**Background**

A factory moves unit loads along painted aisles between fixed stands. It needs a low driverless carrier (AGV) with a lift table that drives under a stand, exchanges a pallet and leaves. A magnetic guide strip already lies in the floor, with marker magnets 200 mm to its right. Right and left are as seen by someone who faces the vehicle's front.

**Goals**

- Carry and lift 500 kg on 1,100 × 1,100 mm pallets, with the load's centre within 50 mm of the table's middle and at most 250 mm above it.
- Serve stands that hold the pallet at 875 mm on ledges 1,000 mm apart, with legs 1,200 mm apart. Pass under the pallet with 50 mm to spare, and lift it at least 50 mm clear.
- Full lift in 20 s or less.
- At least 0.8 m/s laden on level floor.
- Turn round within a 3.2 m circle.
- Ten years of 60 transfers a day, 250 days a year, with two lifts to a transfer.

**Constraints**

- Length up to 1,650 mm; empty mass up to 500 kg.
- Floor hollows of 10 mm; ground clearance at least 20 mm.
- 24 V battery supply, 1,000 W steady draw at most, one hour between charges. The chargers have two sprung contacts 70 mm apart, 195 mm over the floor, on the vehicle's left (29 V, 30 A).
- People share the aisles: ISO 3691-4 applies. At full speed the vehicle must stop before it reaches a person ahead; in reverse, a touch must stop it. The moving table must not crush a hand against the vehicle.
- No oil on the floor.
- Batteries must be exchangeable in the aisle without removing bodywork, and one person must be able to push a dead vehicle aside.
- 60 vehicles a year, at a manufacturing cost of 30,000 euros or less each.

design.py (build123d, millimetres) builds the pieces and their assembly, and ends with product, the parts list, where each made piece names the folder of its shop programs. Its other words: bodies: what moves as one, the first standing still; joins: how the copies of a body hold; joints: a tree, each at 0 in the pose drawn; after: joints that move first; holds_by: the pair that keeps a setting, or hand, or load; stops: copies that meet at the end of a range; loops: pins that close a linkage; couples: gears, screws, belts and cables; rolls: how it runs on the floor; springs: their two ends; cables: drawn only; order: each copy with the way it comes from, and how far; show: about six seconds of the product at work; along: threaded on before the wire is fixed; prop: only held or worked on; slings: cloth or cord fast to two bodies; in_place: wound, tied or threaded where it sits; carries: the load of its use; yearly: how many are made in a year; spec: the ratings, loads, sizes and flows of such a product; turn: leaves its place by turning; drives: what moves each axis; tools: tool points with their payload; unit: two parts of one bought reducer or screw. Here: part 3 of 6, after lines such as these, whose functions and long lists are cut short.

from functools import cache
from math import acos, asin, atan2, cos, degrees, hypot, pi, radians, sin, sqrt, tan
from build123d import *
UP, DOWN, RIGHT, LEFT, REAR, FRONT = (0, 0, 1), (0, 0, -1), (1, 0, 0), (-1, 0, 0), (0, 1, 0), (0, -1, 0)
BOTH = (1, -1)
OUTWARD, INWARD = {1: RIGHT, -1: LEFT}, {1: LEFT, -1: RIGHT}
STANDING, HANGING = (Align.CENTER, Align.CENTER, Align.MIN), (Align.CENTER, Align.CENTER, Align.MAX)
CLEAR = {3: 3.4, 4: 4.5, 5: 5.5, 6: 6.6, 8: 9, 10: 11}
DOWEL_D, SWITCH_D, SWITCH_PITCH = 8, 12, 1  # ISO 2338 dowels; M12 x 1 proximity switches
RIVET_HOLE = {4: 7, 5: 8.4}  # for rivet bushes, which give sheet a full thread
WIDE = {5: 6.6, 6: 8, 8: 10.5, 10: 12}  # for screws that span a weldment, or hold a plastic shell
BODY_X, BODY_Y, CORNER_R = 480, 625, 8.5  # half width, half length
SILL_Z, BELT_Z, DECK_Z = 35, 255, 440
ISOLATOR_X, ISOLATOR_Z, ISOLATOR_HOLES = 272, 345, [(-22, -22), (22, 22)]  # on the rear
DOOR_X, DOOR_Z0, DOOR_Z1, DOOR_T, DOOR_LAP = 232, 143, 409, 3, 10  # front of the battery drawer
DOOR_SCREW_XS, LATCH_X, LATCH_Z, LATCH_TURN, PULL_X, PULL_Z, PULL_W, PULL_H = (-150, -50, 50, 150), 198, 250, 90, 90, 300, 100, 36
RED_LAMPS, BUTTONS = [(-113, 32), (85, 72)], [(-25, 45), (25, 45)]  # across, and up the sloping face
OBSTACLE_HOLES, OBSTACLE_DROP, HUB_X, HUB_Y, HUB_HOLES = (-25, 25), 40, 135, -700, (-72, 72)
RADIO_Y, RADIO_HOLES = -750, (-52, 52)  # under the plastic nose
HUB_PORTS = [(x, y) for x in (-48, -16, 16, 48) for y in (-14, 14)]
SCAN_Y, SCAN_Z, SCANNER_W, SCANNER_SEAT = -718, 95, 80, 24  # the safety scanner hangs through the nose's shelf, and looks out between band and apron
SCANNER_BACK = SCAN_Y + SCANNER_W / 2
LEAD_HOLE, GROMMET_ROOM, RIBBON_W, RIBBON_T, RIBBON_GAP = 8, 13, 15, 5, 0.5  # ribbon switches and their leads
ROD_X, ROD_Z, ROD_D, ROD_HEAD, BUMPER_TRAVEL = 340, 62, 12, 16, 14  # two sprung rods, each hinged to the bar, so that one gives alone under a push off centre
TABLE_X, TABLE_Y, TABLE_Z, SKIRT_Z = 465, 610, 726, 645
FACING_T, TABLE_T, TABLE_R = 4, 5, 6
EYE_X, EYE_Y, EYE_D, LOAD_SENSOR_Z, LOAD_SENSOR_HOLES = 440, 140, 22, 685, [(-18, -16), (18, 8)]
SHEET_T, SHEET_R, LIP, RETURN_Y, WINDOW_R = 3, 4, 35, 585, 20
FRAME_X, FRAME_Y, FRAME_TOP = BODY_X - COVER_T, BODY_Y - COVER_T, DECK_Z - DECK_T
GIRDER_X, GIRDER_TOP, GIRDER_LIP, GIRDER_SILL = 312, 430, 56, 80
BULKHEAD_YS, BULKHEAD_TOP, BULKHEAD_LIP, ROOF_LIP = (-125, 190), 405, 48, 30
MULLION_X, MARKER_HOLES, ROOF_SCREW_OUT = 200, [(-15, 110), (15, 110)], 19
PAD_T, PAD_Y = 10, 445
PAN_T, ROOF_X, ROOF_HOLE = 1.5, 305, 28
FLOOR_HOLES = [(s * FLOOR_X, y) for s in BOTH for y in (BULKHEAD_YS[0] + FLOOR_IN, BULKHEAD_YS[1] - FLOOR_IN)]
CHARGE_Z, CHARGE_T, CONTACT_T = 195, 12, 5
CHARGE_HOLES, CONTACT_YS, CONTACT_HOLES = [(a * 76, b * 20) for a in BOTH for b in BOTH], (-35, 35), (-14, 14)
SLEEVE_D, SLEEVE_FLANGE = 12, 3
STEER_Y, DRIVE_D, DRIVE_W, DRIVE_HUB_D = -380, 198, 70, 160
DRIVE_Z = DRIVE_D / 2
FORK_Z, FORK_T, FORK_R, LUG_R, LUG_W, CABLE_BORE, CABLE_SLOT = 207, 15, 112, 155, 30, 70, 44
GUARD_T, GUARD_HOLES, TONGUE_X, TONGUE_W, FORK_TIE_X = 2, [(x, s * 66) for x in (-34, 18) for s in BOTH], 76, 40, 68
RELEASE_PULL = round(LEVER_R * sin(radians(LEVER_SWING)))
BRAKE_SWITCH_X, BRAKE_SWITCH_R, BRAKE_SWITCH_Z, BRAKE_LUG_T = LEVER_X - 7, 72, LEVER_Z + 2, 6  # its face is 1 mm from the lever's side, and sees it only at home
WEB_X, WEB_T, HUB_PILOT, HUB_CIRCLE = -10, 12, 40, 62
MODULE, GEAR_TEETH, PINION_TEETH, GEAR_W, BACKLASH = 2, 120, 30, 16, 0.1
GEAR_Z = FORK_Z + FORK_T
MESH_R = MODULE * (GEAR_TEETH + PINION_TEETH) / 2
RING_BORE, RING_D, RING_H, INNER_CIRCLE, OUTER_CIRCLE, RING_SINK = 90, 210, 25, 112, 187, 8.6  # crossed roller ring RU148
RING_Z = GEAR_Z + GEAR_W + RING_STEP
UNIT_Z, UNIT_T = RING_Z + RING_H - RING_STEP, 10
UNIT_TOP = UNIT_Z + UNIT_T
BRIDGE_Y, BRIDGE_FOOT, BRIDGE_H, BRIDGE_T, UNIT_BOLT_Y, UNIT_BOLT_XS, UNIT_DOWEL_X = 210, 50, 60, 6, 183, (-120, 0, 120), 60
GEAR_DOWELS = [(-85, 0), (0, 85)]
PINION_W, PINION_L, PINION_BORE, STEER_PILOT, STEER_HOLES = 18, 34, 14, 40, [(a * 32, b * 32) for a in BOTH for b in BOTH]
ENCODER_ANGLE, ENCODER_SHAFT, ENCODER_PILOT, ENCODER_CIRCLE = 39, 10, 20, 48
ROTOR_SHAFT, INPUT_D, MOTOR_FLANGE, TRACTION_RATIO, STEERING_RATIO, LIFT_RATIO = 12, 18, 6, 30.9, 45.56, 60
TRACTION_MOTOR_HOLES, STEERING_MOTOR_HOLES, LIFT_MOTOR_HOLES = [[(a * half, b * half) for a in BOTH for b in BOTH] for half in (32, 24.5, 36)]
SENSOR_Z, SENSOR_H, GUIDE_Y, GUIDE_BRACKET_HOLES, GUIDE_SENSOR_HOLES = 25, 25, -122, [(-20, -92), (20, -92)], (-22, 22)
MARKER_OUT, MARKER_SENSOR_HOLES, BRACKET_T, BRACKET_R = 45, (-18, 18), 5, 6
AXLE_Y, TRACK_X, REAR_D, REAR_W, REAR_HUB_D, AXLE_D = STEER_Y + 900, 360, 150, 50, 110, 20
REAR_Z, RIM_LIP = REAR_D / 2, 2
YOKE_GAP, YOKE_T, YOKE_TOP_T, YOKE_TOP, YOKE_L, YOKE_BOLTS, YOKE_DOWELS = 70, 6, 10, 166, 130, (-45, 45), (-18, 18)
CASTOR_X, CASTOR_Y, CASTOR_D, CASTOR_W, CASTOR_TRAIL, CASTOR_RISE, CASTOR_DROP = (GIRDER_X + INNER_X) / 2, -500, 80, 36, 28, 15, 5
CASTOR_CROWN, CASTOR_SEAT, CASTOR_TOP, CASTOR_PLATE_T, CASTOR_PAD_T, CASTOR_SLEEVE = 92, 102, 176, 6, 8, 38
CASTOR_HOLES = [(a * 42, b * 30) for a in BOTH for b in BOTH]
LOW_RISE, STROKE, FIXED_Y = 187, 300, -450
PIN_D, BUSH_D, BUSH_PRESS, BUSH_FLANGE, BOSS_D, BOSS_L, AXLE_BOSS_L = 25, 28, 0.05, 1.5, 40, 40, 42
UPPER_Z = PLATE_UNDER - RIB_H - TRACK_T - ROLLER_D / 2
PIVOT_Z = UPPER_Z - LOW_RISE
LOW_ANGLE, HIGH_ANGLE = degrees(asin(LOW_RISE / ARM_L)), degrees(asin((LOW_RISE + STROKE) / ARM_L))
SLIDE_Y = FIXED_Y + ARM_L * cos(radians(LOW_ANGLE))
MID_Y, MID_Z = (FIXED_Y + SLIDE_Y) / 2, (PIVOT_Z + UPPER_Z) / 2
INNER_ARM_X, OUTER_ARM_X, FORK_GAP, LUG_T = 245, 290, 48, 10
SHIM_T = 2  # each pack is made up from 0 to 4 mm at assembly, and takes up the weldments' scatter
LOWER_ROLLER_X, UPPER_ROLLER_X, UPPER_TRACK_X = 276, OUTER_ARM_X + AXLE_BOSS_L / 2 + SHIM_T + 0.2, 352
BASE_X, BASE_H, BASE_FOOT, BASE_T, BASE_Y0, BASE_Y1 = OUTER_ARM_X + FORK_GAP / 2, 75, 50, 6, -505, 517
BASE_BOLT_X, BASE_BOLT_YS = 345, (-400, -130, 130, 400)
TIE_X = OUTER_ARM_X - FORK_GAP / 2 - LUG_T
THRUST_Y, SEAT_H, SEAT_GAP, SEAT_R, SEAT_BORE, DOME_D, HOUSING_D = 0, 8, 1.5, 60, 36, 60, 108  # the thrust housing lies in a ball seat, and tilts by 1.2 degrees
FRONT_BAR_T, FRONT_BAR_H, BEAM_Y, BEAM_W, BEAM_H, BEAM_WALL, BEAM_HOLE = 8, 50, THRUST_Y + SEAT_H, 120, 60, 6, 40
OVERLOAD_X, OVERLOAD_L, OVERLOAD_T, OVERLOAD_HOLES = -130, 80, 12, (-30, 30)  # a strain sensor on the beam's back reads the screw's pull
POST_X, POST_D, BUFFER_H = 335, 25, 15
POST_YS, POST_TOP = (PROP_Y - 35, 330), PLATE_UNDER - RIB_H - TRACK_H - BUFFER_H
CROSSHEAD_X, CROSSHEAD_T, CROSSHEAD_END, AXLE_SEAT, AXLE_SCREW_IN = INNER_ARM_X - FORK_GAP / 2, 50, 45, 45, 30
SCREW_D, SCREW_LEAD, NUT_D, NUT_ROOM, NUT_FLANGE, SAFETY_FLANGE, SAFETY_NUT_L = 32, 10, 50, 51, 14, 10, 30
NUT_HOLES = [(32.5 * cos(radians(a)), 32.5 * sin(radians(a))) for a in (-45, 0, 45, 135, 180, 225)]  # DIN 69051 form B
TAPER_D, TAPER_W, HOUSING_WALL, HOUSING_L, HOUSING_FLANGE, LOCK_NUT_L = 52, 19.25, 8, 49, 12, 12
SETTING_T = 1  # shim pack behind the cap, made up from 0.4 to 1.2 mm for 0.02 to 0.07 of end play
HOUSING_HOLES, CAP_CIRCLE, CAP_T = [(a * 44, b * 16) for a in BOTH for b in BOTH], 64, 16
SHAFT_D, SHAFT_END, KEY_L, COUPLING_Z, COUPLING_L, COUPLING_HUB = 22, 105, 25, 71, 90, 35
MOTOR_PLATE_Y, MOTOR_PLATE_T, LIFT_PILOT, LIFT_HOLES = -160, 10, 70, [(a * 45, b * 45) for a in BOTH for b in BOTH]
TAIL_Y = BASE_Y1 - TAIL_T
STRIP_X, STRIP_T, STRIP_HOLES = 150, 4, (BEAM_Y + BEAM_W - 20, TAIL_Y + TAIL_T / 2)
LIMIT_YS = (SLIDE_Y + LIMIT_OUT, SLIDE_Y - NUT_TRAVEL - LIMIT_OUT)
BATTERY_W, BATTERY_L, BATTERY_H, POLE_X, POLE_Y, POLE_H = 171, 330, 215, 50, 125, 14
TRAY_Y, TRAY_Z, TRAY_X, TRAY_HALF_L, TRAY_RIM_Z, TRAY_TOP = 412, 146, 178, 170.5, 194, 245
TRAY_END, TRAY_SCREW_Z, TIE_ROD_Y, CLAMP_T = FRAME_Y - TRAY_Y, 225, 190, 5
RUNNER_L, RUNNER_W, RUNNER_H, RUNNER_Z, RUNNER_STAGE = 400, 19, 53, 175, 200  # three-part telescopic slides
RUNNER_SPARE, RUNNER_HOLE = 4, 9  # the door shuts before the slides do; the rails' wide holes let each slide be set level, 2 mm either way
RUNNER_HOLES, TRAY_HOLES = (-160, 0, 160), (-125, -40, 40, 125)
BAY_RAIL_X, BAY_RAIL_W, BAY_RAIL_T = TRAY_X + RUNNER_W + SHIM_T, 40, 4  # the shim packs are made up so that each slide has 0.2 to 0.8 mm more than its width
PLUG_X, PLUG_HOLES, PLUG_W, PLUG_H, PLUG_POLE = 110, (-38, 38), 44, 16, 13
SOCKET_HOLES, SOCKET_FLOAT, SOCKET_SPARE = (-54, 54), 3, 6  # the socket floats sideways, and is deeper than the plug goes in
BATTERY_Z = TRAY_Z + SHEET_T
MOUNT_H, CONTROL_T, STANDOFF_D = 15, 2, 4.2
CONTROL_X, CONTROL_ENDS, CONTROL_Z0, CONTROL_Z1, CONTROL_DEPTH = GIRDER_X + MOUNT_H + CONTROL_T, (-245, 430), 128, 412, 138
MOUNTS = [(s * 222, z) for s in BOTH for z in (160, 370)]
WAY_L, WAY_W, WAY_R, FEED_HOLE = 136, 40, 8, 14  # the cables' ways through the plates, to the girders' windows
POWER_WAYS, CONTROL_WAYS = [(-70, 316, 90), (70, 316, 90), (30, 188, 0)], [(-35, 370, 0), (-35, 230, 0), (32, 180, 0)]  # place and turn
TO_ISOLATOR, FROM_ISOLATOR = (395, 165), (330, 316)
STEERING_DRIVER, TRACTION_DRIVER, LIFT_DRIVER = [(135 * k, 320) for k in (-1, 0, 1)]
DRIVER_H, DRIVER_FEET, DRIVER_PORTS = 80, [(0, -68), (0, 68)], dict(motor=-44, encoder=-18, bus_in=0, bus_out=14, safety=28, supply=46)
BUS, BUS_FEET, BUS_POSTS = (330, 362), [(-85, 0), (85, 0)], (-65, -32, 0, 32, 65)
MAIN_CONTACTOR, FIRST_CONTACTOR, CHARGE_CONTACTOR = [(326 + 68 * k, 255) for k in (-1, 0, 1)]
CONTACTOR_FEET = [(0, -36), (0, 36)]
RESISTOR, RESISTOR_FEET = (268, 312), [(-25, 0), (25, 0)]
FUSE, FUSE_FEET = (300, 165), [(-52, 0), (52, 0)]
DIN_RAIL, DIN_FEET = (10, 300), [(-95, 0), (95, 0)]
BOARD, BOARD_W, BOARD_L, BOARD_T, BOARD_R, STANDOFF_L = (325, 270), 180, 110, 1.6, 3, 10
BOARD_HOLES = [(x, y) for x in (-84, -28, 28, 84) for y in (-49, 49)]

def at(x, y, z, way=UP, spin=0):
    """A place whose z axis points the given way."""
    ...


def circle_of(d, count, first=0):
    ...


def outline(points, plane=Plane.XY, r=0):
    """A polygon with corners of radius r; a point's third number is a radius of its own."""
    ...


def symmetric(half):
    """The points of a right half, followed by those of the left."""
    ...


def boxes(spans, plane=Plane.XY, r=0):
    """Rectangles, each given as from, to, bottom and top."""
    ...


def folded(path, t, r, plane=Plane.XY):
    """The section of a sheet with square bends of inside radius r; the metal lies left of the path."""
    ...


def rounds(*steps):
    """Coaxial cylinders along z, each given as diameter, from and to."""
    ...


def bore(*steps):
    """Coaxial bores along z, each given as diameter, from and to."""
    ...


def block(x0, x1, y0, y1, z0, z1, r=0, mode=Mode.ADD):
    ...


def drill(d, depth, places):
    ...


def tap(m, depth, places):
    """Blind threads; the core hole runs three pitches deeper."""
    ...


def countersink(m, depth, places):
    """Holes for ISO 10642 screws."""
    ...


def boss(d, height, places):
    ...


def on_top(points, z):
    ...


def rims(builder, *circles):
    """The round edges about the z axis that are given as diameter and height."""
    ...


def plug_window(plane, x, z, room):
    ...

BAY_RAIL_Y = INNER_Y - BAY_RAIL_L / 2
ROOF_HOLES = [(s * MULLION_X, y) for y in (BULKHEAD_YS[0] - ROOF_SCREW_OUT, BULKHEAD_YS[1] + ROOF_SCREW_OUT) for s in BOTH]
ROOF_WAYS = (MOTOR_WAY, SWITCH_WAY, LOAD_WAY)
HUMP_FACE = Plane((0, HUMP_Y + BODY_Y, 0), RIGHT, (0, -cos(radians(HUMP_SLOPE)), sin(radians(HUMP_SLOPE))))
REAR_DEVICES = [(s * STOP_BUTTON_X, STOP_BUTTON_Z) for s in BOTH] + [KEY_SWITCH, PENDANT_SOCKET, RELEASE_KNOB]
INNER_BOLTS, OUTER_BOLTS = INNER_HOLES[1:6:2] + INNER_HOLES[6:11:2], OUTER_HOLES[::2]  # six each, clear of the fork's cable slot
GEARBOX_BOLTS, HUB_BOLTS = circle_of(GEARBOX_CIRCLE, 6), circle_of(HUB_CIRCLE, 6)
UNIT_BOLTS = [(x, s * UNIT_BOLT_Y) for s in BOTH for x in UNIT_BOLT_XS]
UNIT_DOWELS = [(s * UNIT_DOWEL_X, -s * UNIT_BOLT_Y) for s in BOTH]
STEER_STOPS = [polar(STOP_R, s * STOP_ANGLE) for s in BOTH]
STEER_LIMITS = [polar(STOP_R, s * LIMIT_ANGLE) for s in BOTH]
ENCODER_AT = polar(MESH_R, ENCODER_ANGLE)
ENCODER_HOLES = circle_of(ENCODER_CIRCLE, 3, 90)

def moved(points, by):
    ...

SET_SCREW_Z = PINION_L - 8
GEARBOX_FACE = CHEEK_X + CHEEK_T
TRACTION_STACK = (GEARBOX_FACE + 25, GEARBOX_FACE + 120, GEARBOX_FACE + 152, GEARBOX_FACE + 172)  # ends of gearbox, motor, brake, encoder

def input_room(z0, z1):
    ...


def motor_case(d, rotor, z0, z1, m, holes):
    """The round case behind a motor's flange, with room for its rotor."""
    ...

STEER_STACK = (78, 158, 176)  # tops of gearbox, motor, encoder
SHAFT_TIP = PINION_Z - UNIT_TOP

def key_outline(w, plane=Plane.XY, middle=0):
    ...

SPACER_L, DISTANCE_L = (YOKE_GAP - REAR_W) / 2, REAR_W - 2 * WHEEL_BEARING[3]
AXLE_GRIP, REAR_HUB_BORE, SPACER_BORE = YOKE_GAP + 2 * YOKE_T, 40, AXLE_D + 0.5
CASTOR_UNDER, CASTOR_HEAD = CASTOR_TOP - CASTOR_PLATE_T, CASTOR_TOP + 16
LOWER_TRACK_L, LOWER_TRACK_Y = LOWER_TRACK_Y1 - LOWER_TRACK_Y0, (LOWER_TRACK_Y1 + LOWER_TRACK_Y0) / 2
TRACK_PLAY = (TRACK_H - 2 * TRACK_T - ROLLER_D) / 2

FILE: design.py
def make_safety_nut():
    """Its solid thread follows the screw's groove without touching, and takes the load if the balls are lost."""
    with BuildPart() as p:
        rounds((80, 0, SAFETY_FLANGE), (48, SAFETY_FLANGE, SAFETY_NUT_L))
        block(-50, 50, -31, 31, 0, SAFETY_NUT_L, mode=Mode.INTERSECT)
        bore((SCREW_D + 0.6, 0, SAFETY_NUT_L))
        drill(CLEAR[8], SAFETY_FLANGE, on_top(NUT_HOLES, SAFETY_FLANGE))
    return p.part


# Screw, seat, housing and cap lie along z, which points forward from the back of the housing's flange.
CONES_Z = HOUSING_WALL + 1.25
LOCK_NUT_Z = CONES_Z + 36
LOCK_THREAD_Z = LOCK_NUT_Z + LOCK_NUT_L + 2
SCREW_KEY_Z, SCREW_TAIL_Z = SHAFT_END - KEY_L / 2 - 4, THRUST_Y - TAIL_Y + 3
CAP_HOLES = circle_of(CAP_CIRCLE, 4)


def make_ball_screw():
    """It is always pulled, and turns at 50 rpm: its tail has no bearing, and follows the nut."""
    with BuildPart() as p:
        rounds((SCREW_D, SCREW_TAIL_Z, CONES_Z), (25, CONES_Z, LOCK_THREAD_Z), (SHAFT_D, LOCK_THREAD_Z, SHAFT_END))
        chamfer(rims(p, (SHAFT_D, SHAFT_END), (SCREW_D, SCREW_TAIL_Z)), 1)
        extrude(key_outline(6, Plane.YZ.offset(SHAFT_D / 2 - 3.5), SCREW_KEY_Z), 6, mode=Mode.SUBTRACT)
    return p.part


def dome():
    """The ball's cap behind the housing's flange, with a flat at the seat's bore."""
    centre = sqrt(SEAT_R ** 2 - (DOME_D / 2) ** 2)
    tip = centre - sqrt(SEAT_R ** 2 - (SEAT_BORE / 2) ** 2)
    with BuildPart() as p:
        with BuildSketch(Plane.XZ):
            with Locations((0, centre)):
                Circle(SEAT_R)
            add(boxes([(0, SEAT_R, tip, 0)]), mode=Mode.INTERSECT)
        revolve(axis=Axis.Z)
    return p.part


def make_thrust_seat():
    """A hollow ball seat on the beam's rolled face."""
    spigot = -SEAT_H - 4
    with BuildPart() as p:
        rounds((BEAM_HOLE - 0.2, spigot, -SEAT_H), (HOUSING_D, -SEAT_H, -SEAT_GAP))
        chamfer(rims(p, (BEAM_HOLE - 0.2, spigot)), 0.5)
        add(dome(), mode=Mode.SUBTRACT)
        bore((SEAT_BORE, spigot, 0))
        drill(CLEAR[6], SEAT_H, on_top(HOUSING_HOLES, 0))
    return p.part


def make_thrust_housing():
    """A mandrel in its bore aims it at a gauge in the lower tracks, where the nut will run; its four screws then lock it in the seat."""
    with BuildPart() as p:
        rounds((HOUSING_D, 0, HOUSING_FLANGE), (76, HOUSING_FLANGE, HOUSING_L))
        add(dome())
        bore((SCREW_D + 1, -SEAT_H, HOUSING_L), (44, HOUSING_WALL - 2, HOUSING_L), (TAPER_D, HOUSING_WALL, HOUSING_L))
        chamfer(rims(p, (HOUSING_D, HOUSING_FLANGE), (76, HOUSING_L), (TAPER_D, HOUSING_L)), 0.8)
        drill(WIDE[6], HOUSING_FLANGE, on_top(HOUSING_HOLES, HOUSING_FLANGE))
        tap(5, 12, on_top(CAP_HOLES, HOUSING_L))
    return p.part


def make_thrust_cap():
    spigot = HOUSING_WALL + 2 * TAPER_W + SETTING_T - HOUSING_L
    with BuildPart() as p:
        rounds((TAPER_D - 0.1, spigot, 0), (76, 0, CAP_T))
        bore((SHAFT_D + 1, spigot, CAP_T), (44, spigot, CAP_T - 5))
        chamfer(rims(p, (TAPER_D - 0.1, spigot), (76, CAP_T)), 0.5)
        drill(CLEAR[5], CAP_T, on_top(CAP_HOLES, CAP_T))
    return p.part


@cache
def make_taper_cup():
    with BuildPart() as p:
        revolve(outline([(TAPER_D / 2, 0), (TAPER_D / 2, 16), (23.55, 16), (20.05, 0)], Plane.XZ), Axis.Z)
        chamfer(rims(p, (TAPER_D, 0)), 0.8)
    return p.part


@cache
def make_taper_cone():
    with BuildPart() as p:
        revolve(outline([(12.5, 1.25), (16, 1.25), (20.5, 2.3), (23.5, 16), (19, TAPER_W), (12.5, TAPER_W)], Plane.XZ), Axis.Z)
    return p.part


def make_lock_nut():
    """Drawn tight by a pegged socket, through the motor plate's bore."""
    with BuildPart() as p:
        rounds((38, 0, LOCK_NUT_L))
        bore((25, 0, LOCK_NUT_L))
        chamfer(rims(p, (38, 0)), 2)
        with PolarLocations(19, 4):
            Box(4, 5, 2 * LOCK_NUT_L, mode=Mode.SUBTRACT)
    return p.part


COUPLING_SCREWS = (SCREW_KEY_Z - COUPLING_Z, COUPLING_L - SCREW_KEY_Z + COUPLING_Z)


def make_coupling():
    with BuildPart() as p:
        rounds((65, 0, COUPLING_HUB), (63, COUPLING_HUB, COUPLING_L - COUPLING_HUB), (65, COUPLING_L - COUPLING_HUB, COUPLING_L))
        for z0, z1 in ((0, COUPLING_HUB), (COUPLING_L - COUPLING_HUB, COUPLING_L)):
            bore((SHAFT_D, z0, z1))
            block(0, SHAFT_D / 2 + 2.8, -3, 3, z0, z1, mode=Mode.SUBTRACT)
        drill(8, 22, [at(32.5, 0, z, RIGHT) for z in COUPLING_SCREWS])
    return p.part


# The lift gearmotor's z points forward from its flange; its motor stands out along x.
LIFT_FACE_Y = MOTOR_PLATE_Y - MOTOR_PLATE_T
LIFT_STACK = (58, 178, 214, 234)  # ends of gearbox, motor, brake, encoder
LIFT_TIP = COUPLING_Z + COUPLING_L - (SHAFT_END - COUPLING_Z) - THRUST_Y + LIFT_FACE_Y
LIFT_MOTOR_OUT = 50
LIFT_MOTOR_SEATS = [at(LIFT_STACK[0], y, LIFT_MOTOR_OUT + z, RIGHT) for y, z in LIFT_MOTOR_HOLES]


def make_lift_gearbox():
    with BuildPart() as p:
        block(-LIFT_STACK[0], LIFT_STACK[0], -56, 56, 0, 2 * LIFT_MOTOR_OUT, r=12)
        rounds((LIFT_PILOT - 0.1, -5, 0))
        bore((30.1, -5, 60))
        for d, x0, x1 in input_room(0, LIFT_STACK[0]):
            drill(d, x1 - x0, [at(x1, 0, LIFT_MOTOR_OUT, RIGHT)])
        tap(5, 12, LIFT_MOTOR_SEATS)
        tap(8, 16, [at(x, y, 0, DOWN) for x, y in LIFT_HOLES])
    return p.part


def make_lift_shaft():
    with BuildPart() as p:
        rounds((SHAFT_D, LIFT_TIP, -8), (30, -8, 59.5))
        chamfer(rims(p, (SHAFT_D, LIFT_TIP)), 1)
        extrude(key_outline(6, Plane.YZ.offset(SHAFT_D / 2 - 3.5), LIFT_TIP + SHAFT_END - SCREW_KEY_Z), 6, mode=Mode.SUBTRACT)
    return p.part


def make_lift_motor():
    z0, z1 = LIFT_STACK[:2]
    with BuildPart() as p:
        block(-45, 45, -45, 45, z0, z0 + MOTOR_FLANGE, r=8)
        boss(22, 24, [at(0, 38, z1 - 30, REAR)])
        motor_case(88, 52, z0, z1, 5, LIFT_MOTOR_HOLES)
    return p.part


def make_limit_strip():
    with BuildPart() as p:
        block(-16, 16, STRIP_HOLES[0] - 12, STRIP_HOLES[1] + 7, 0, STRIP_T, r=3)
        drill(CLEAR[5], STRIP_T, [at(0, y, STRIP_T) for y in STRIP_HOLES])
        drill(SWITCH_D, STRIP_T, [at(0, y, STRIP_T) for y in LIMIT_YS])
    return p.part


# Batteries and electrics

def make_battery_tray():
    """Its sides are screwed to the slides; the front flange carries the plug, the rear one the door."""
    bend, rim, top, side = SHEET_T + SHEET_R, TRAY_RIM_Z - TRAY_Z, TRAY_TOP - TRAY_Z, RUNNER_Z + RUNNER_H / 2 - TRAY_Z
    ends = [(TRAY_HALF_L, 0), (TRAY_HALF_L, rim), (TRAY_END, rim), (TRAY_END, top)]
    with BuildPart() as p:
        extrude(folded([(-TRAY_X, side), (-TRAY_X, 0), (TRAY_X, 0), (TRAY_X, side)], SHEET_T, SHEET_R, Plane.XZ), TRAY_HALF_L - bend, both=True)
        extrude(folded([(-y, z) for y, z in ends[::-1]] + ends, SHEET_T, SHEET_R, Plane.YZ), TRAY_X - bend, both=True)
        extrude(boxes([(s * 30, s * 140, k * 20, k * 130) for s in BOTH for k in BOTH], r=WINDOW_R), SHEET_T, mode=Mode.SUBTRACT)
        extrude(plug_window(Plane.XZ.offset(TRAY_END), PLUG_X, TRAY_SCREW_Z - TRAY_Z, 0.5), -SHEET_T, mode=Mode.SUBTRACT)
        drill(CLEAR[5], SHEET_T, [at(s * TRAY_X, BAY_RAIL_Y - TRAY_Y + y, RUNNER_Z - TRAY_Z, OUTWARD[s]) for s in BOTH for y in TRAY_HOLES])
        drill(CLEAR[5], SHEET_T, [at(PLUG_X + x, -TRAY_END, TRAY_SCREW_Z - TRAY_Z, FRONT) for x in PLUG_HOLES])
        drill(RIVET_HOLE[5], SHEET_T, [at(x, TRAY_END, TRAY_SCREW_Z - TRAY_Z, REAR) for x in DOOR_SCREW_XS])
        drill(CLEAR[8], SHEET_T, [at(0, s * TIE_ROD_Y, rim + SHEET_T) for s in BOTH])
    return p.part


# A slide's three members lie along y, with the wall's face on x = 0. Each has a peg in a groove of the one before, for both stops.
RUNNER_WEB, RUNNER_PEG = 4, (5 - RUNNER_L / 2, 15 - RUNNER_L / 2)
RUNNER_HEADS = ((RUNNER_WEB, 11, 22.5, 19), (8, 13.5, 15, 11))  # from, to, half height of the head, half height of the neck


def runner_member(k, out, play=0.1):
    x0, x1, head, neck = RUNNER_HEADS[k]
    block(x0 + play, x1 - play, -RUNNER_L / 2, RUNNER_L / 2, play - head, head - play)
    block(x1 - play, out, -RUNNER_L / 2, RUNNER_L / 2, play - neck, neck - play)
    block(x0 - 2, x0 + play, *RUNNER_PEG, 8, 13)
    drill(12, RUNNER_W, [at(RUNNER_W, y, 0, RIGHT) for y in RUNNER_HOLES])  # for the driver


def runner_way(k, spare=0):
    x0, x1, head, neck = RUNNER_HEADS[k]
    block(x0, x1, -RUNNER_L, RUNNER_L, -head, head, mode=Mode.SUBTRACT)
    block(x1, RUNNER_W, -RUNNER_L, RUNNER_L, -neck, neck, mode=Mode.SUBTRACT)
    block(x0 - 2.3, x0, RUNNER_PEG[0] - spare, RUNNER_PEG[1] + RUNNER_STAGE, 7.7, 13.3, mode=Mode.SUBTRACT)


@cache
def make_outer_runner():
    with BuildPart() as p:
        block(0, 14, -RUNNER_L / 2, RUNNER_L / 2, -RUNNER_H / 2, RUNNER_H / 2)
        runner_way(0)
        countersink(5, RUNNER_WEB, [at(RUNNER_WEB, y, 0, RIGHT) for y in RUNNER_HOLES])
    return p.part


@cache
def make_middle_runner():
    with BuildPart() as p:
        runner_member(0, 16.5)
        runner_way(1, RUNNER_SPARE)
    return p.part


RUNNER_SEATS = [at(RUNNER_W, y, 0, RIGHT) for y in TRAY_HOLES]


@cache
def make_inner_runner():
    with BuildPart() as p:
        runner_member(1, RUNNER_W)
        drill(5, 12, RUNNER_SEATS)
    return p.part


@cache
def make_door_pull():
    w, h = PULL_W / 2, PULL_H / 2
    with BuildPart() as p:
        block(-w - 5, w + 5, -h - 5, h + 5, 0, 2, r=8)
        block(-w, w, -h, h, -30, 0, r=4)
        for s in BOTH:
            extrude(outline([(s * (h - 1), -DOOR_T), (s * (h + 0.5), -DOOR_T), (s * (h - 1), -DOOR_T - 12)], Plane.YZ), 15, both=True)  # barbs
        block(1.5 - w, w - 1.5, 1.5 - h, h - 1.5, -28.5, -2, r=3, mode=Mode.SUBTRACT)
        block(1.5 - w, w - 1.5, 1.5 - h, h - 11, -2, 2, r=3, mode=Mode.SUBTRACT)  # the fingers hook behind the lip that is left
    return p.part


BARREL_L = 14


@cache
def make_latch_housing():
    with BuildPart() as p:
        rounds((22, -BARREL_L, 0), (28, 0, 4))
        bore((12.1, -BARREL_L, 4), (16.2, 0, 4))
        block(3, 6, -9, -6, -BARREL_L - 3, -BARREL_L)
        block(-9, -6, 3, 6, -BARREL_L - 3, -BARREL_L)
    return p.part


@cache
def make_latch_cam():
    """The cam has a ramp on each side, and is set to the grip of door, frame and paint by a nut on its spindle."""
    back, grip = -BARREL_L - 0.1, -DOOR_T - SHEET_T
    with BuildPart() as p:
        rounds((12, back - 4, 0.1), (16, 0.1, 4), (13, back - 9, back - 4), (8, back - 15, back - 9))
        block(0, 38, -6, 6, back - 4, back)
        extrude(outline(symmetric([(6, back), (6, grip - 1.5), (1.5, grip)]), Plane.YZ.offset(27)), 11)
        hex_socket(8, 4, 6)
    return p.part


def make_clamp_bar():
    with BuildPart() as p:
        block(-20, 20, -TIE_ROD_Y - 13, TIE_ROD_Y + 13, 0, CLAMP_T, r=5)
        drill(CLEAR[8], CLAMP_T, [at(0, s * TIE_ROD_Y, CLAMP_T) for s in BOTH])
    return p.part


POLES = on_top([(POLE_X, s * POLE_Y) for s in BOTH], BATTERY_H + POLE_H)
POLE_BAR_T, POLE_FUSE_L = 3, 38


@cache
def make_battery():
    w, l = BATTERY_W / 2, BATTERY_L / 2
    with BuildPart() as p:
        block(-w, w, -l, l, 0, BATTERY_H, r=8)
        chamfer(p.edges().group_by(Axis.Z)[0], 3.5)
        boss(20, POLE_H, [pole * Pos(0, 0, -POLE_H) for pole in POLES])
        drill(8, POLE_H, POLES)
    return p.part


@cache
def make_pole_boot():
    """It is stretched 3 % over a pole, covers the screw, and opens towards -y for the lug."""
    with BuildPart() as p:
        rounds((27, 2 - POLE_H, 15))
        fillet(rims(p, (27, 15)), 4)
        bore((19.4, -POLE_H, -1), (24, -1, 12.5))
        block(-10.5, 10.5, -15, 0, -1, POLE_BAR_T + 1, mode=Mode.SUBTRACT)
        block(-5, 5, -15, 0, -9, 0, mode=Mode.SUBTRACT)
    return p.part


def make_pole_fuse():
    with BuildPart() as p:
        rounds((20, 0, POLE_BAR_T))
        block(-10, 10, -20, 0, 0, POLE_BAR_T)
        block(-12, 12, -POLE_FUSE_L, -15, -12, 10, r=3)
        bore((CLEAR[8], 0, POLE_BAR_T))
    return p.part


DRIVERS = (LIFT_DRIVER, TRACTION_DRIVER, STEERING_DRIVER)
CONTACTORS = (FIRST_CONTACTOR, MAIN_CONTACTOR, CHARGE_CONTACTOR)
GEAR_FEET = [*[(d, DRIVER_FEET) for d in DRIVERS], *[(c, CONTACTOR_FEET) for c in CONTACTORS], (BUS, BUS_FEET), (FUSE, FUSE_FEET), (RESISTOR, RESISTOR_FEET)]
GEAR_HOLES = [hole for spot, feet in GEAR_FEET for hole in moved(feet, spot)]
FOOT_T, MOUNT_STUD = 4, 13


@cache
def make_rubber_mount():
    with BuildPart() as p:
        rounds((20, 0, MOUNT_H), (6, -MOUNT_STUD, 0))
        drill(6, 8, [at(0, 0, MOUNT_H)])
    return p.part


def way_outline(z, more=0):
    return boxes([(-WAY_L / 2 - more, WAY_L / 2 + more, -WAY_W / 2 - more, WAY_W / 2 + more)], Plane.XY.offset(z), WAY_R + more)


def gear_plate(ways):
    """A back with a floor and two ends, which keep off the wheels' dirt; z = 0 is its face."""
    (x0, x1), t, bend = CONTROL_ENDS, CONTROL_T, 2 * CONTROL_T
    extrude(folded([(x0, CONTROL_DEPTH), (x0, -t), (x1, -t), (x1, CONTROL_DEPTH)], t, t, Plane.XZ.offset(-CONTROL_Z1)), CONTROL_Z1 - CONTROL_Z0 - bend)
    extrude(folded([(CONTROL_Z0, CONTROL_DEPTH), (CONTROL_Z0, -t), (CONTROL_Z0 + bend + 1, -t)], t, t, Plane.YZ.offset(x0 + bend)), x1 - x0 - 2 * bend)
    for x, y, turn in ways:
        extrude(at(x, y, 0, spin=turn) * way_outline(0), -t, mode=Mode.SUBTRACT)
    drill(WIDE[6], t, on_top(MOUNTS, 0))


def make_control_plate():
    with BuildPart() as p:
        gear_plate(CONTROL_WAYS)
        drill(RIVET_HOLE[4], CONTROL_T, on_top(moved(DIN_FEET, DIN_RAIL), 0))
        drill(STANDOFF_D, CONTROL_T, on_top(moved(BOARD_HOLES, BOARD), 0))
    return p.part


def make_power_plate():
    with BuildPart() as p:
        gear_plate(POWER_WAYS)
        drill(RIVET_HOLE[4], CONTROL_T, on_top(GEAR_HOLES, 0))
        drill(FEED_HOLE, CONTROL_T, on_top([TO_ISOLATOR, FROM_ISOLATOR], 0))
    return p.part


@cache
def make_way_grommet():
    with BuildPart() as p:
        extrude(way_outline(0), -CONTROL_T)
        for z in (0, -CONTROL_T - 1.5):
            extrude(way_outline(z, 1.5), 1.5)
        extrude(way_outline(1.5, -2), -CONTROL_T - 3, mode=Mode.SUBTRACT)
    return p.part

def make_controller_board():
    with BuildPart() as p:
        block(-BOARD_W / 2, BOARD_W / 2, -BOARD_L / 2, BOARD_L / 2, 0, BOARD_T, r=BOARD_R)
        drill(3.2, BOARD_T, on_top(BOARD_HOLES, BOARD_T))
    return p.part


def footed(w, l, h, feet):
    """A case on a base flange with two screw holes."""
    block(-w / 2, w / 2, -l / 2, l / 2, 0, h, r=3)
    x, y = max(w / 2, feet[1][0] + 7), max(l / 2, feet[1][1] + 7)
    block(-x, x, -y, y, 0, FOOT_T, r=3)
    drill(CLEAR[4], FOOT_T, on_top(feet, FOOT_T))


@cache
def make_driver():
    with BuildPart() as p:
        footed(36, 116, DRIVER_H, DRIVER_FEET)
        for z in range(FOOT_T + 8, DRIVER_H, 12):
            block(18, 28, -52, 52, z, z + 2)  # cooling fins
        for port, y in DRIVER_PORTS.items():
            half = 10 if port in ("motor", "supply") else 5
            block(-12, 12, y - half, y + half, DRIVER_H, DRIVER_H + 10, r=2)
    return p.part


BUS_H, CONTACTOR_H, FUSE_H, RESISTOR_H, MODULE_H = 36, 66, 30, 16, 105


def make_bus_block():
    with BuildPart() as p:
        footed(154, 56, BUS_H, BUS_FEET)
        boss(16, 8, on_top([(x, s * 17) for x in BUS_POSTS for s in BOTH], BUS_H))
    return p.part


@cache
def make_contactor():
    with BuildPart() as p:
        footed(60, 54, CONTACTOR_H, CONTACTOR_FEET)
        boss(18, 12, on_top([(s * 17, 8) for s in BOTH], CONTACTOR_H))
        block(-8, 8, -24, -14, CONTACTOR_H, CONTACTOR_H + 12, r=1)  # coil plug
    return p.part


def make_fuse():
    with BuildPart() as p:
        footed(88, 32, FUSE_H, FUSE_FEET)
        boss(20, 10, on_top([(s * 28, 0) for s in BOTH], FUSE_H))
    return p.part


def make_resistor():
    with BuildPart() as p:
        footed(36, 16, RESISTOR_H, RESISTOR_FEET)
    return p.part


def make_din_rail():
    """EN 60715 top-hat rail, 35 x 7.5."""
    with BuildPart() as p:
        extrude(outline(symmetric([(13.5, 0), (13.5, 6.5), (17.5, 6.5), (17.5, 7.5), (12.5, 7.5), (12.5, 1)]), Plane.YZ), 120, both=True)
        drill(CLEAR[4], 1, on_top(DIN_FEET, 1))
    return p.part


@cache
def make_din_module(width):
    with BuildPart() as p:
        block(-width / 2, width / 2, -45, 45, 3, MODULE_H - 8, r=2)
        latch = [(21, 3), (21, 24), (19.1, 24), (19.1, 3), (18, 3), (16.9, 6.5), (17.6, 6.5), (17.6, 24), (15.5, 24), (15.5, 7.5)]  # sprung barbs for the EN 60715 rail
        extrude(outline(symmetric([(21, 0), *latch]), Plane.YZ), width, both=True, mode=Mode.SUBTRACT)
        for s in BOTH:
            block(2 - width / 2, width / 2 - 2, s * 28, s * 42, MODULE_H - 8, MODULE_H, r=1)  # plug-in terminals
    return p.part


# The drawer connector's z points forward: the socket's from the bulkhead, the plug's from inside the tray's flange.
PLUG_REACH, PLUG_IN, PLUG_L, SOCKET_L, SOCKET_EAR = TRAY_Y - TRAY_END - BULKHEAD_YS[1] + 2 * SHEET_T, 18, 30, 34, 6
PLUG_SEATS = [at(x, 0, 0) for x in PLUG_HOLES]


FLOAT_BUSH_D, FLOAT_BUSH_L, FLOAT_FLANGE = 7, SOCKET_EAR + 0.2, 1.5


def make_battery_socket():
    """Its funnel finds a plug that stands 3 mm off, and it slides under its bushes' flanges to meet it."""
    with BuildPart() as p:
        block(SOCKET_HOLES[0] - 12, SOCKET_HOLES[1] + 12, -14, 14, 0, SOCKET_EAR, r=4)
        block(-28, 28, -14, 14, SOCKET_EAR, SOCKET_L, r=4)
        extrude(plug_window(Plane.XY, 0, 0, 0.3), PLUG_IN + SOCKET_SPARE, mode=Mode.SUBTRACT)
        loft([plug_window(Plane.XY, 0, 0, SOCKET_FLOAT), plug_window(Plane.XY.offset(2 * SOCKET_FLOAT), 0, 0, 0.3)], mode=Mode.SUBTRACT)
        drill(FLOAT_BUSH_D + 2 * SOCKET_FLOAT, SOCKET_EAR, [at(x, 0, SOCKET_EAR) for x in SOCKET_HOLES])
    return p.part


@cache
def make_float_bush():
    with BuildPart() as p:
        rounds((FLOAT_BUSH_D, 0, FLOAT_BUSH_L), (22, FLOAT_BUSH_L, FLOAT_BUSH_L + FLOAT_FLANGE))
        bore((5.3, 0, FLOAT_BUSH_L + FLOAT_FLANGE))
    return p.part


def make_battery_plug():
    with BuildPart() as p:
        extrude(plug_window(Plane.XY, 0, 0, 0), PLUG_REACH + PLUG_IN)
        chamfer(p.edges().group_by(Axis.Z)[-1], 1.5)
        block(-47, 47, -14, 14, -10, 0, r=4)
        block(-28, 28, -14, 14, -PLUG_L, -10, r=4)
        drill(5, 10, PLUG_SEATS)
    return p.part


def make_isolator():
    with BuildPart() as p:
        block(-30, 30, -30, 30, -45, 0, r=5)
        rounds((35, 0, 12))
        block(-6, 6, -16, 16, 12, 32, r=3)
        tap(4, 9, on_top(ISOLATOR_HOLES, 0))
        boss(16, 10, [at(s * 15, 0, -45, DOWN) for s in BOTH])
    return p.part


CONTACT_HOLE_YS = [y + k for y in CONTACT_YS for k in CONTACT_HOLES]


def make_charging_block():
    with BuildPart() as p:
        block(-87, 87, -31, 31, 0, CHARGE_T, r=6)
        drill(CLEAR[5], CHARGE_T, on_top(CHARGE_HOLES, CHARGE_T))
        drill(SLEEVE_D, CHARGE_T, [at(y, 0, CHARGE_T) for y in CONTACT_HOLE_YS])
    return p.part


@cache
def make_charging_plate():
    with BuildPart() as p:
        block(-27, 27, -22, 22, 0, CONTACT_T, r=4)
        countersink(5, CONTACT_T, [at(y, 0, CONTACT_T) for y in CONTACT_HOLES])
    return p.part


@cache
def make_contact_sleeve():
    """Carries the current and the screw's force from plate to cable lug, so that neither passes through the plastic."""
    with BuildPart() as p:
        rounds((SLEEVE_D - 0.2, -CHARGE_T, 0), (18, 0, SLEEVE_FLANGE))
        bore((CLEAR[5], -CHARGE_T, SLEEVE_FLANGE))
        chamfer(rims(p, (SLEEVE_D - 0.2, -CHARGE_T), (18, SLEEVE_FLANGE)), 0.4)
    return p.part


SWITCH_L = 66


@cache
def make_proximity_switch():
    with BuildPart() as p:
        rounds((SWITCH_D, 0, SWITCH_L - 8), (9, SWITCH_L - 8, SWITCH_L))
    return p.part


OBSTACLE_SEATS = [at(x, -OBSTACLE_DROP, 0, DOWN) for x in OBSTACLE_HOLES]


SCANNER_SEATS = [at(x, -SCANNER_SEAT, 0, DOWN) for x in OBSTACLE_HOLES]
SCANNER_PLUG = at(0, -64, 15, FRONT)


def scanner_case(seats, plug):
    """Its back is on z = 0, and it sweeps the plane y = 0."""
    half = SCANNER_W / 2
    extrude(boxes([(-half, half, 0, SCANNER_W)], Plane.XZ.offset(16), 8), 48)
    with Locations(at(0, -16, half, REAR)):
        Cone(34, 29, 47, align=STANDING)
    tap(5, 9, seats)
    boss(14, 12, [plug])


@cache
def make_obstacle_sensor():
    with BuildPart() as p:
        scanner_case(OBSTACLE_SEATS, at(0, -OBSTACLE_DROP, 0, DOWN))
    return p.part


def make_safety_scanner():
    with BuildPart() as p:
        scanner_case(SCANNER_SEATS, SCANNER_PLUG)
    return p.part


RADIO_H = 24


def make_radio():
    with BuildPart() as p:
        footed(88, 34, RADIO_H, [(x, 0) for x in RADIO_HOLES])
        boss(12, 8, [at(30, 0, RADIO_H)])
        boss(9, 50, [at(-30, 0, RADIO_H)])  # aerial
    return p.part


LOAD_SENSOR_T, LOAD_SENSOR_SEATS = 22, [at(-y, z, 0, DOWN) for y, z in LOAD_SENSOR_HOLES]


def make_load_sensor():
    with BuildPart() as p:
        block(-25, 25, -25, 25, 0, LOAD_SENSOR_T, r=3)
        boss(14, 2, [at(0, 25, 14, REAR)])  # lens
        boss(10, 8, [at(0, -25, 14, FRONT)])
        tap(3, 8, LOAD_SENSOR_SEATS)
    return p.part


HUB_H = 20


def make_sensor_hub():
    with BuildPart() as p:
        footed(128, 54, HUB_H, [(x, 0) for x in HUB_HOLES])
        boss(14, 8, on_top(HUB_PORTS, HUB_H))
        boss(16, 8, [at(0, 27, HUB_H / 2, REAR)])
    return p.part


DEVICE_L = 24


@cache
def make_panel_device(head, height, dome):
    """A lamp or button for a 22.5 mm hole: threaded barrel, bezel and lens or cap."""
    with BuildPart() as p:
        rounds((22, -14, 0), (16, -DEVICE_L, -14), (head + 2, 0, 4), (head, 4, height))
        fillet(rims(p, (head, height)), dome)
    return p.part


@cache
def make_stop_button():
    with BuildPart() as p:
        rounds((22, -14, 0), (20, -45, -14), (28, 0, 6), (18, 6, 14), (32, 14, 26))
        fillet(rims(p, (32, 26)), 6)
    return p.part


def make_key_switch():
    with BuildPart() as p:
        rounds((22, -BARREL_L, 0), (20, -45, -BARREL_L), (28, 0, 5), (18, 5, 12))
        block(-1.2, 1.2, -5, 5, 0, 12, mode=Mode.SUBTRACT)
    return p.part


def make_pendant_socket():
    with BuildPart() as p:
        rounds((22, -BARREL_L, 0), (18, -DEVICE_L, -BARREL_L), (28, 0, 4), (23, 4, 16))
        bore((17, 4, 16))
        block(-1.5, 1.5, 6.5, 9, 4, 16)  # key
    return p.part


RELEASE_L = 50


def make_release_sleeve():
    with BuildPart() as p:
        rounds((22, -BARREL_L, 0), (18, -RELEASE_L, -BARREL_L), (28, 0, 4))
        bore((5.2, -RELEASE_L, 4), (8.1, -38, 4), (12.4, -38, RELEASE_PULL - 32))
    return p.part


def make_release_knob():
    with BuildPart() as p:
        rounds((12, -38, -32), (8, -32, 16), (30, 16, 26))
        fillet(rims(p, (30, 26)), 4)
    return p.part


@cache
def make_panel_nut():
    with BuildPart() as p:
        rounds((29, 0, 5))
        bore((22, 0, 5))
    return p.part


@cache
def make_edge_switch(length):
    with BuildPart() as p:
        block(0, RIBBON_T, -length / 2, length / 2, -RIBBON_W / 2, RIBBON_W / 2)
    return p.part


@cache
def make_grommet(hole, sheet, cable, lip=1.5):
    with BuildPart() as p:
        rounds((hole + 2 * lip, -sheet - 1.5, -sheet), (hole, -sheet, 0), (hole + 2 * lip, 0, 1.5))
        bore((cable, -sheet - 1.5, 1.5))
    return p.part


# Cable ties: the cable runs along x, TIE_FOOT over the face or edge that holds the tie.
TIE_FOOT, TIE_SIZES = 3, {"Lead clip": 5, "Cable clip": 8, "Motor cable clip": 11, "Tie base": 5}


def tie_loop(d):
    with BuildSketch(Plane.YZ) as s:
        with Locations((0, TIE_FOOT + d / 2)):
            Circle(d / 2 + 1.3)
            Circle(d / 2, mode=Mode.SUBTRACT)
    extrude(s.sketch, 1.8, both=True)


@cache
def make_edge_clip(d):
    with BuildPart() as p:
        block(-SHEET_T, SHEET_T, -5, 5, -8, 2)
        block(-SHEET_T / 2, SHEET_T / 2, -5, 5, -8, 0, mode=Mode.SUBTRACT)
        tie_loop(d)
    return p.part


@cache
def make_tie_base():
    with BuildPart() as p:
        block(-9.5, 9.5, -9.5, 9.5, 0, 2, r=2)
        tie_loop(TIE_SIZES["Tie base"])
    return p.part


# Fasteners

def hex_socket(flats, top, depth):
    with BuildSketch(Plane.XY.offset(top)) as s:
        RegularPolygon(flats / 2, 6, major_radius=False)
    extrude(s.sketch, -depth, mode=Mode.SUBTRACT)


CAP_HEADS = {3: (5.5, 2.5), 4: (7, 3), 5: (8.5, 4), 6: (10, 5), 8: (13, 6), 10: (16, 8)}  # diameter, key
BUTTON_HEADS = {3: (5.7, 1.65, 2), 4: (7.6, 2.2, 2.5), 5: (9.5, 2.75, 3), 6: (10.5, 3.3, 4)}  # diameter, height, key
NUTS = {4: (7, 3.2), 5: (8, 4.7), 6: (10, 5.2), 8: (13, 6.8), 10: (16, 8.4), 12: (18, 6), 16: (24, 14.8)}  # across flats, height; M12 is the thin nut
WASHERS = {5: (5.3, 10, 1), 6: (6.4, 12, 1.6), 8: (8.4, 16, 1.6), 16: (17, 30, 3), "large": (5.3, 20, 2), "sprung": (5.3, 11, 1.2)}
RIVET_BODIES = {4: (9.5, 3.8), 5: (11, 4.4)}  # diameter, height


@cache
def make_cap_screw(m, length):
    head, key = CAP_HEADS[m]
    with BuildPart() as p:
        rounds((m, -length, 0), (head, 0, m))
        chamfer(rims(p, (m, -length), (head, m)), min(0.1 * m, 0.6))
        hex_socket(key, m, 0.55 * m)
    return p.part


@cache
def make_button_screw(m, length):
    head, height, key = BUTTON_HEADS[m]
    with BuildPart() as p:
        with BuildSketch(Plane.XZ):
            with BuildLine():
                Polyline((0.42 * m, height), (0, height), (0, -length), (0.4 * m, -length), (m / 2, 0.1 * m - length), (m / 2, 0), (head / 2, 0), (head / 2, 0.15 * height))
                RadiusArc((0.42 * m, height), (head / 2, 0.15 * height), 0.6 * head)
            make_face()
        revolve(axis=Axis.Z)
        hex_socket(key, height, 0.6 * height)
    return p.part


@cache
def make_sunk_screw(m, length):
    with BuildPart() as p:
        revolve(outline([(0, 0), (1.12 * m, 0), (m / 2, -0.62 * m), (m / 2, 0.5 - length), (m / 2 - 0.5, -length), (0, -length)], Plane.XZ), Axis.Z)
        hex_socket(BUTTON_HEADS[m][2], 0, 0.4 * m)
    return p.part


@cache
def make_thumb_screw():
    with BuildPart() as p:
        rounds((5, -10, 0), (10, 0, 7.5), (20, 7.5, 11.5))
        chamfer(rims(p, (5, -10), (20, 7.5), (20, 11.5)), 0.5)
    return p.part


@cache
def make_stud(m, length, key=0):
    """A threaded rod, or with a key size a set screw."""
    with BuildPart() as p:
        rounds((m, -length, 0))
        chamfer(rims(p, (m, -length)), 0.6)
        if key:
            hex_socket(key, 0, 0.45 * m)
    return p.part


@cache
def make_nut(m, collar=0):
    flats, height = NUTS[m]
    with BuildPart() as p:
        with BuildSketch():
            RegularPolygon(flats / 2, 6, major_radius=False)
        extrude(amount=height)
        if collar:
            rounds((0.9 * flats, height, height + collar))
        bore((m, 0, height + collar))
    return p.part


@cache
def make_rivet_bush(m, sheet):
    d, height = RIVET_BODIES[m]
    with BuildPart() as p:
        rounds((RIVET_HOLE[m], -sheet, 0), (d, 0, height))
        bore((m, -sheet, height))
    return p.part


@cache
def make_weld_nut():
    with BuildPart() as p:
        block(-8.5, 8.5, -8.5, 8.5, 0, 8, r=1)
        bore((10, 0, 8))
    return p.part


@cache
def make_washer(m):
    hole, d, t = WASHERS[m]
    with BuildPart() as p:
        rounds((d, 0, t))
        bore((hole, 0, t))
    return p.part


@cache
def make_dowel(length):
    with BuildPart() as p:
        rounds((DOWEL_D, 0, length))
        chamfer(p.edges().filter_by(GeomType.CIRCLE), 0.8)
    return p.part


@cache
def make_standoff():
    with BuildPart() as p:
        rounds((STANDOFF_D, 0, STANDOFF_L))
        bore((3, 0, STANDOFF_L))
    return p.part


# Where each copy stands

def sides(x, y, z):
    """On the right, and turned round on the left."""
    return [at(s * x, y, z, spin=90 - 90 * s) for s in BOTH]


def handed(x, y, z):
    """At x, and turned over at -x."""
    return [at(x, y, z), at(-x, y, z, DOWN, 180)]


def outward(x, y, z):
    return [at(s * x, y, z, OUTWARD[s]) for s in BOTH]


def inward(x, y, z):
    return [at(s * x, y, z, INWARD[s]) for s in BOTH]


def on(frames, *places):
    return [frame * place for frame in frames for place in places]


INNER_FRAME, OUTER_FRAME = at(0, MID_Y, MID_Z) * Rot(-LOW_ANGLE, 0, 0), at(0, MID_Y, MID_Z) * Rot(LOW_ANGLE, 0, 0)
UNIT, WHEEL, THRUST, NOSE = at(0, STEER_Y, 0), at(0, STEER_Y, DRIVE_Z, RIGHT), at(0, THRUST_Y, PIVOT_Z, FRONT), at(0, -BODY_Y, BELT_Z)
STEERING_GEARBOX = UNIT * at(MESH_R, 0, UNIT_TOP)
STEERING_SHAFT = STEERING_GEARBOX * Rot(0, 0, 180 / PINION_TEETH)
ANGLE_SHAFT = UNIT * at(*ENCODER_AT, UNIT_TOP, spin=ENCODER_ANGLE + 180 / PINION_TEETH)
LIFT_GEARBOX, LIFT_MOTOR = at(0, LIFT_FACE_Y, PIVOT_Z, FRONT), at(0, LIFT_FACE_Y - LIFT_MOTOR_OUT, PIVOT_Z, RIGHT)
REAR_WHEELS = outward(TRACK_X, AXLE_Y, REAR_Z)
WHEEL_BEARINGS = on(REAR_WHEELS, at(0, 0, DISTANCE_L / 2), at(0, 0, -DISTANCE_L / 2, DOWN))
RODS = [at(s * ROD_X, -FRAME_Y, ROD_Z, FRONT) for s in BOTH]
BUSH_BOSSES = [place for y, z in ((FIXED_Y, UPPER_Z), (MID_Y, MID_Z), (SLIDE_Y, PIVOT_Z)) for place in outward(INNER_ARM_X, y, z)] + outward(OUTER_ARM_X, FIXED_Y, PIVOT_Z)
PIVOTS = outward(TIE_X, FIXED_Y, PIVOT_Z) + [at(s * (CROSSHEAD_X - LUG_T), FIXED_Y, UPPER_Z, OUTWARD[s], 90 * s) for s in BOTH]
ROLLERS = outward(LOWER_ROLLER_X, SLIDE_Y, PIVOT_Z) + outward(UPPER_ROLLER_X, SLIDE_Y, UPPER_Z)
TAPERS = on([THRUST], at(0, 0, HOUSING_WALL), at(0, 0, HOUSING_WALL + 2 * TAPER_W, DOWN))
POSTS = [(s * POST_X, y) for s in BOTH for y in POST_YS]
BASE_BOLTS = [(s * BASE_BOLT_X, y) for s in BOTH for y in BASE_BOLT_YS]
YOKE_HOLES = [(s * TRACK_X, AXLE_Y + y) for s in BOTH for y in YOKE_BOLTS]
TIE_RODS = [(0, TRAY_Y + s * TIE_ROD_Y) for s in BOTH]
BATTERY_TOP, STRIP_Z, SENSOR_TOP = BATTERY_Z + BATTERY_H, PIVOT_Z + BEAM_H / 2, SENSOR_Z + SENSOR_H
CONSOLE_DEVICES = on([NOSE * HUMP_FACE.location], *on_top(RED_LAMPS + BUTTONS, 0))
SOCKET, PLUG = at(PLUG_X, BULKHEAD_YS[1] - SHEET_T, TRAY_SCREW_Z, FRONT), at(PLUG_X, TRAY_Y - TRAY_END + SHEET_T, TRAY_SCREW_Z, FRONT)
RUNNERS = handed(SHIM_T - BAY_RAIL_X, BAY_RAIL_Y, RUNNER_Z)[::-1]
DOOR_Y = FRAME_Y + DOOR_T
LATCHES = [at(s * LATCH_X, DOOR_Y, LATCH_Z, REAR, 90 - 90 * s) for s in BOTH]
REAR_PANEL = [at(x, BODY_Y, z, REAR) for x, z in REAR_DEVICES]
REAR_COVER = at(0, BODY_Y, 0, spin=180)
CASTORS = [at(s * CASTOR_X, CASTOR_Y, 0) for s in BOTH]
BUSH_FACES = at(0, 0, BOSS_L / 2 + BUSH_FLANGE), at(0, 0, -BOSS_L / 2 - BUSH_FLANGE, DOWN)
NUT_SEAT = at(0, SLIDE_Y + CROSSHEAD_T / 2, PIVOT_Z, REAR)
MARKER = at(MULLION_X, BULKHEAD_YS[0] + 15 - MARKER_OUT, SENSOR_TOP)
GUIDE = UNIT * at(0, GUIDE_Y - 26, SENSOR_TOP)
BATTERIES = sides(BATTERY_W / 2, TRAY_Y, BATTERY_Z)
POLE_FUSE, *OTHER_POLES = on(BATTERIES, *POLES[::-1])
FRONT_PLATE, REAR_PLATE = at(0, -FRAME_Y, 0), at(0, FRAME_Y, 0, spin=180)
CHARGE_X, POD_X = -FRAME_X - CHARGE_T, TABLE_X - TABLE_T
POWER, CONTROL = at(CONTROL_X, 0, 0, RIGHT), at(-CONTROL_X, 0, 0, LEFT, 180)
SCANNER, OVERLOAD = at(0, SCANNER_BACK, SCAN_Z, FRONT, 180), at(OVERLOAD_X, BEAM_Y + BEAM_W, PIVOT_Z, REAR)
BRAKE_SWITCH = WHEEL * at(BRAKE_SWITCH_X, BRAKE_SWITCH_R, BRAKE_SWITCH_Z, LEFT)

PLACES = {
    "Girder": sides(GIRDER_X, 0, 0),
    "Side plate": sides(FRAME_X, 0, 0),
    "Bulkhead": [at(0, BULKHEAD_YS[0], 0), at(0, BULKHEAD_YS[1], 0, spin=180)],
    "Bridge angle": [at(0, STEER_Y - s * BRIDGE_Y, UNIT_TOP, spin=90 - 90 * s) for s in BOTH],
    "Battery rail": sides(BAY_RAIL_X, BAY_RAIL_Y, RUNNER_Z - BAY_RAIL_W / 2),
    "Wheel pad": sides(TRACK_X, AXLE_Y, YOKE_TOP),
    "Castor pad": sides(CASTOR_X, CASTOR_Y, CASTOR_TOP),
    "Castor housing": CASTORS,
    "Castor stem": CASTORS,
    "Castor spring": on(CASTORS, at(0, 0, CASTOR_SEAT)),
    "Castor fork": CASTORS,
    "Castor wheel": on(CASTORS, at(0, CASTOR_TRAIL, CASTOR_D / 2, RIGHT)),
    "Castor screw": on(CASTORS, *[at(x, y, CASTOR_UNDER, DOWN) for x, y in CASTOR_HOLES]),
    "Roof screw": on_top(ROOF_HOLES, BULKHEAD_TOP + PAN_T),
    "Floor screw": [at(x, y, SILL_Z - PAN_T, DOWN) for x, y in FLOOR_HOLES],
    "Roof grommet": on_top(ROOF_WAYS, BULKHEAD_TOP + PAN_T),

    "Unit bolt": on([UNIT], *on_top(UNIT_BOLTS, UNIT_TOP + BRIDGE_T)),
    "Unit dowel": on([UNIT], *on_top(UNIT_DOWELS, UNIT_Z)),
    "Outer ring screw": on([UNIT], *[at(x, y, RING_Z + RING_SINK, DOWN) for x, y in OUTER_BOLTS]),
    "Inner ring screw": on([UNIT], *on_top(INNER_BOLTS, RING_Z + RING_H - RING_SINK)),
    "Gear dowel": on([UNIT], *on_top(GEAR_DOWELS, GEAR_Z - 8)),
    "Steering gearbox screw": on([STEERING_GEARBOX], *on_top(STEER_HOLES, 8)),
    "Motor screw": on([WHEEL], *on_top(TRACTION_MOTOR_HOLES, TRACTION_STACK[0] + MOTOR_FLANGE)) + on([STEERING_GEARBOX], *on_top(STEERING_MOTOR_HOLES, STEER_STACK[0] + MOTOR_FLANGE)),
    "Pinion screw": [STEERING_SHAFT * at(0, 0, SHAFT_TIP - WASHERS["large"][2], DOWN)],
    "Pinion set screw": [ANGLE_SHAFT * at(ENCODER_SHAFT / 2 + 9, 0, SHAFT_TIP + SET_SCREW_Z, RIGHT)],
    "Encoder screw": on([UNIT], *on_top(moved(ENCODER_HOLES, ENCODER_AT), UNIT_TOP + 5)),
    "Steering stop": on([UNIT], *on_top(STEER_STOPS, UNIT_Z)),
    "Steering stop screw": on([UNIT], *on_top(STEER_STOPS, UNIT_TOP)),
    "Steering switch": on([UNIT], *on_top(STEER_LIMITS, GEAR_Z + 2)),
    "Steering switch nut": on([UNIT], *on_top(STEER_LIMITS, UNIT_TOP)),
    "Traction screw": on([WHEEL], *on_top(GEARBOX_BOLTS, GEARBOX_FACE + 10)),
    "Hub screw": on([WHEEL], *[at(x, y, WEB_X - WEB_T, DOWN) for x, y in HUB_BOLTS]),
    "Guide bracket screw": on([UNIT], *[at(x, y, FORK_Z - BRACKET_T, DOWN) for x, y in GUIDE_BRACKET_HOLES]),
    "Guard screw": on([UNIT], *[at(x, y, FORK_Z - GUARD_T, DOWN) for x, y in GUARD_HOLES]),
    "Guide sensor screw": on([GUIDE], *[at(x, 0, BRACKET_T) for x in GUIDE_SENSOR_HOLES]),
    "Marker bracket screw": [at(MULLION_X + x, BULKHEAD_YS[0] - BRACKET_T, z, FRONT) for x, z in MARKER_HOLES],
    "Marker sensor screw": on([MARKER], *[at(x, 0, BRACKET_T) for x in MARKER_SENSOR_HOLES]),

    "Yoke top": sides(TRACK_X, AXLE_Y, YOKE_TOP),
    "Yoke cheek": [at(s * TRACK_X + x, AXLE_Y, REAR_Z, RIGHT) for s in BOTH for x in (YOKE_GAP / 2, -YOKE_GAP / 2 - YOKE_T)],
    "Yoke bolt": on_top(YOKE_HOLES, YOKE_TOP + PAD_T),
    "Yoke dowel": [at(s * TRACK_X, AXLE_Y + y, YOKE_TOP - 9) for s in BOTH for y in YOKE_DOWELS],
    "Rear hub": REAR_WHEELS,
    "Rear tyre": REAR_WHEELS,
    "Wheel bearing inner": WHEEL_BEARINGS,
    "Wheel bearing outer": WHEEL_BEARINGS,
    "Distance tube": on(REAR_WHEELS, at(0, 0, -DISTANCE_L / 2)),
    "Wheel spacer": on(REAR_WHEELS, at(0, 0, REAR_W / 2), at(0, 0, -REAR_W / 2, DOWN)),
    "Rear axle": on(REAR_WHEELS, at(0, 0, -AXLE_GRIP / 2, DOWN)),
    "Axle washer": on(REAR_WHEELS, at(0, 0, AXLE_GRIP / 2)),
    "Axle nut": on(REAR_WHEELS, at(0, 0, AXLE_GRIP / 2 + WASHERS[16][2])),

    "Tie bar": [at(x, FIXED_Y, PIVOT_Z, RIGHT) for x in (TIE_X, -TIE_X - LUG_T)],
    "Lower track": handed(-BASE_X, LOWER_TRACK_Y, PIVOT_Z + TRACK_PLAY)[::-1],
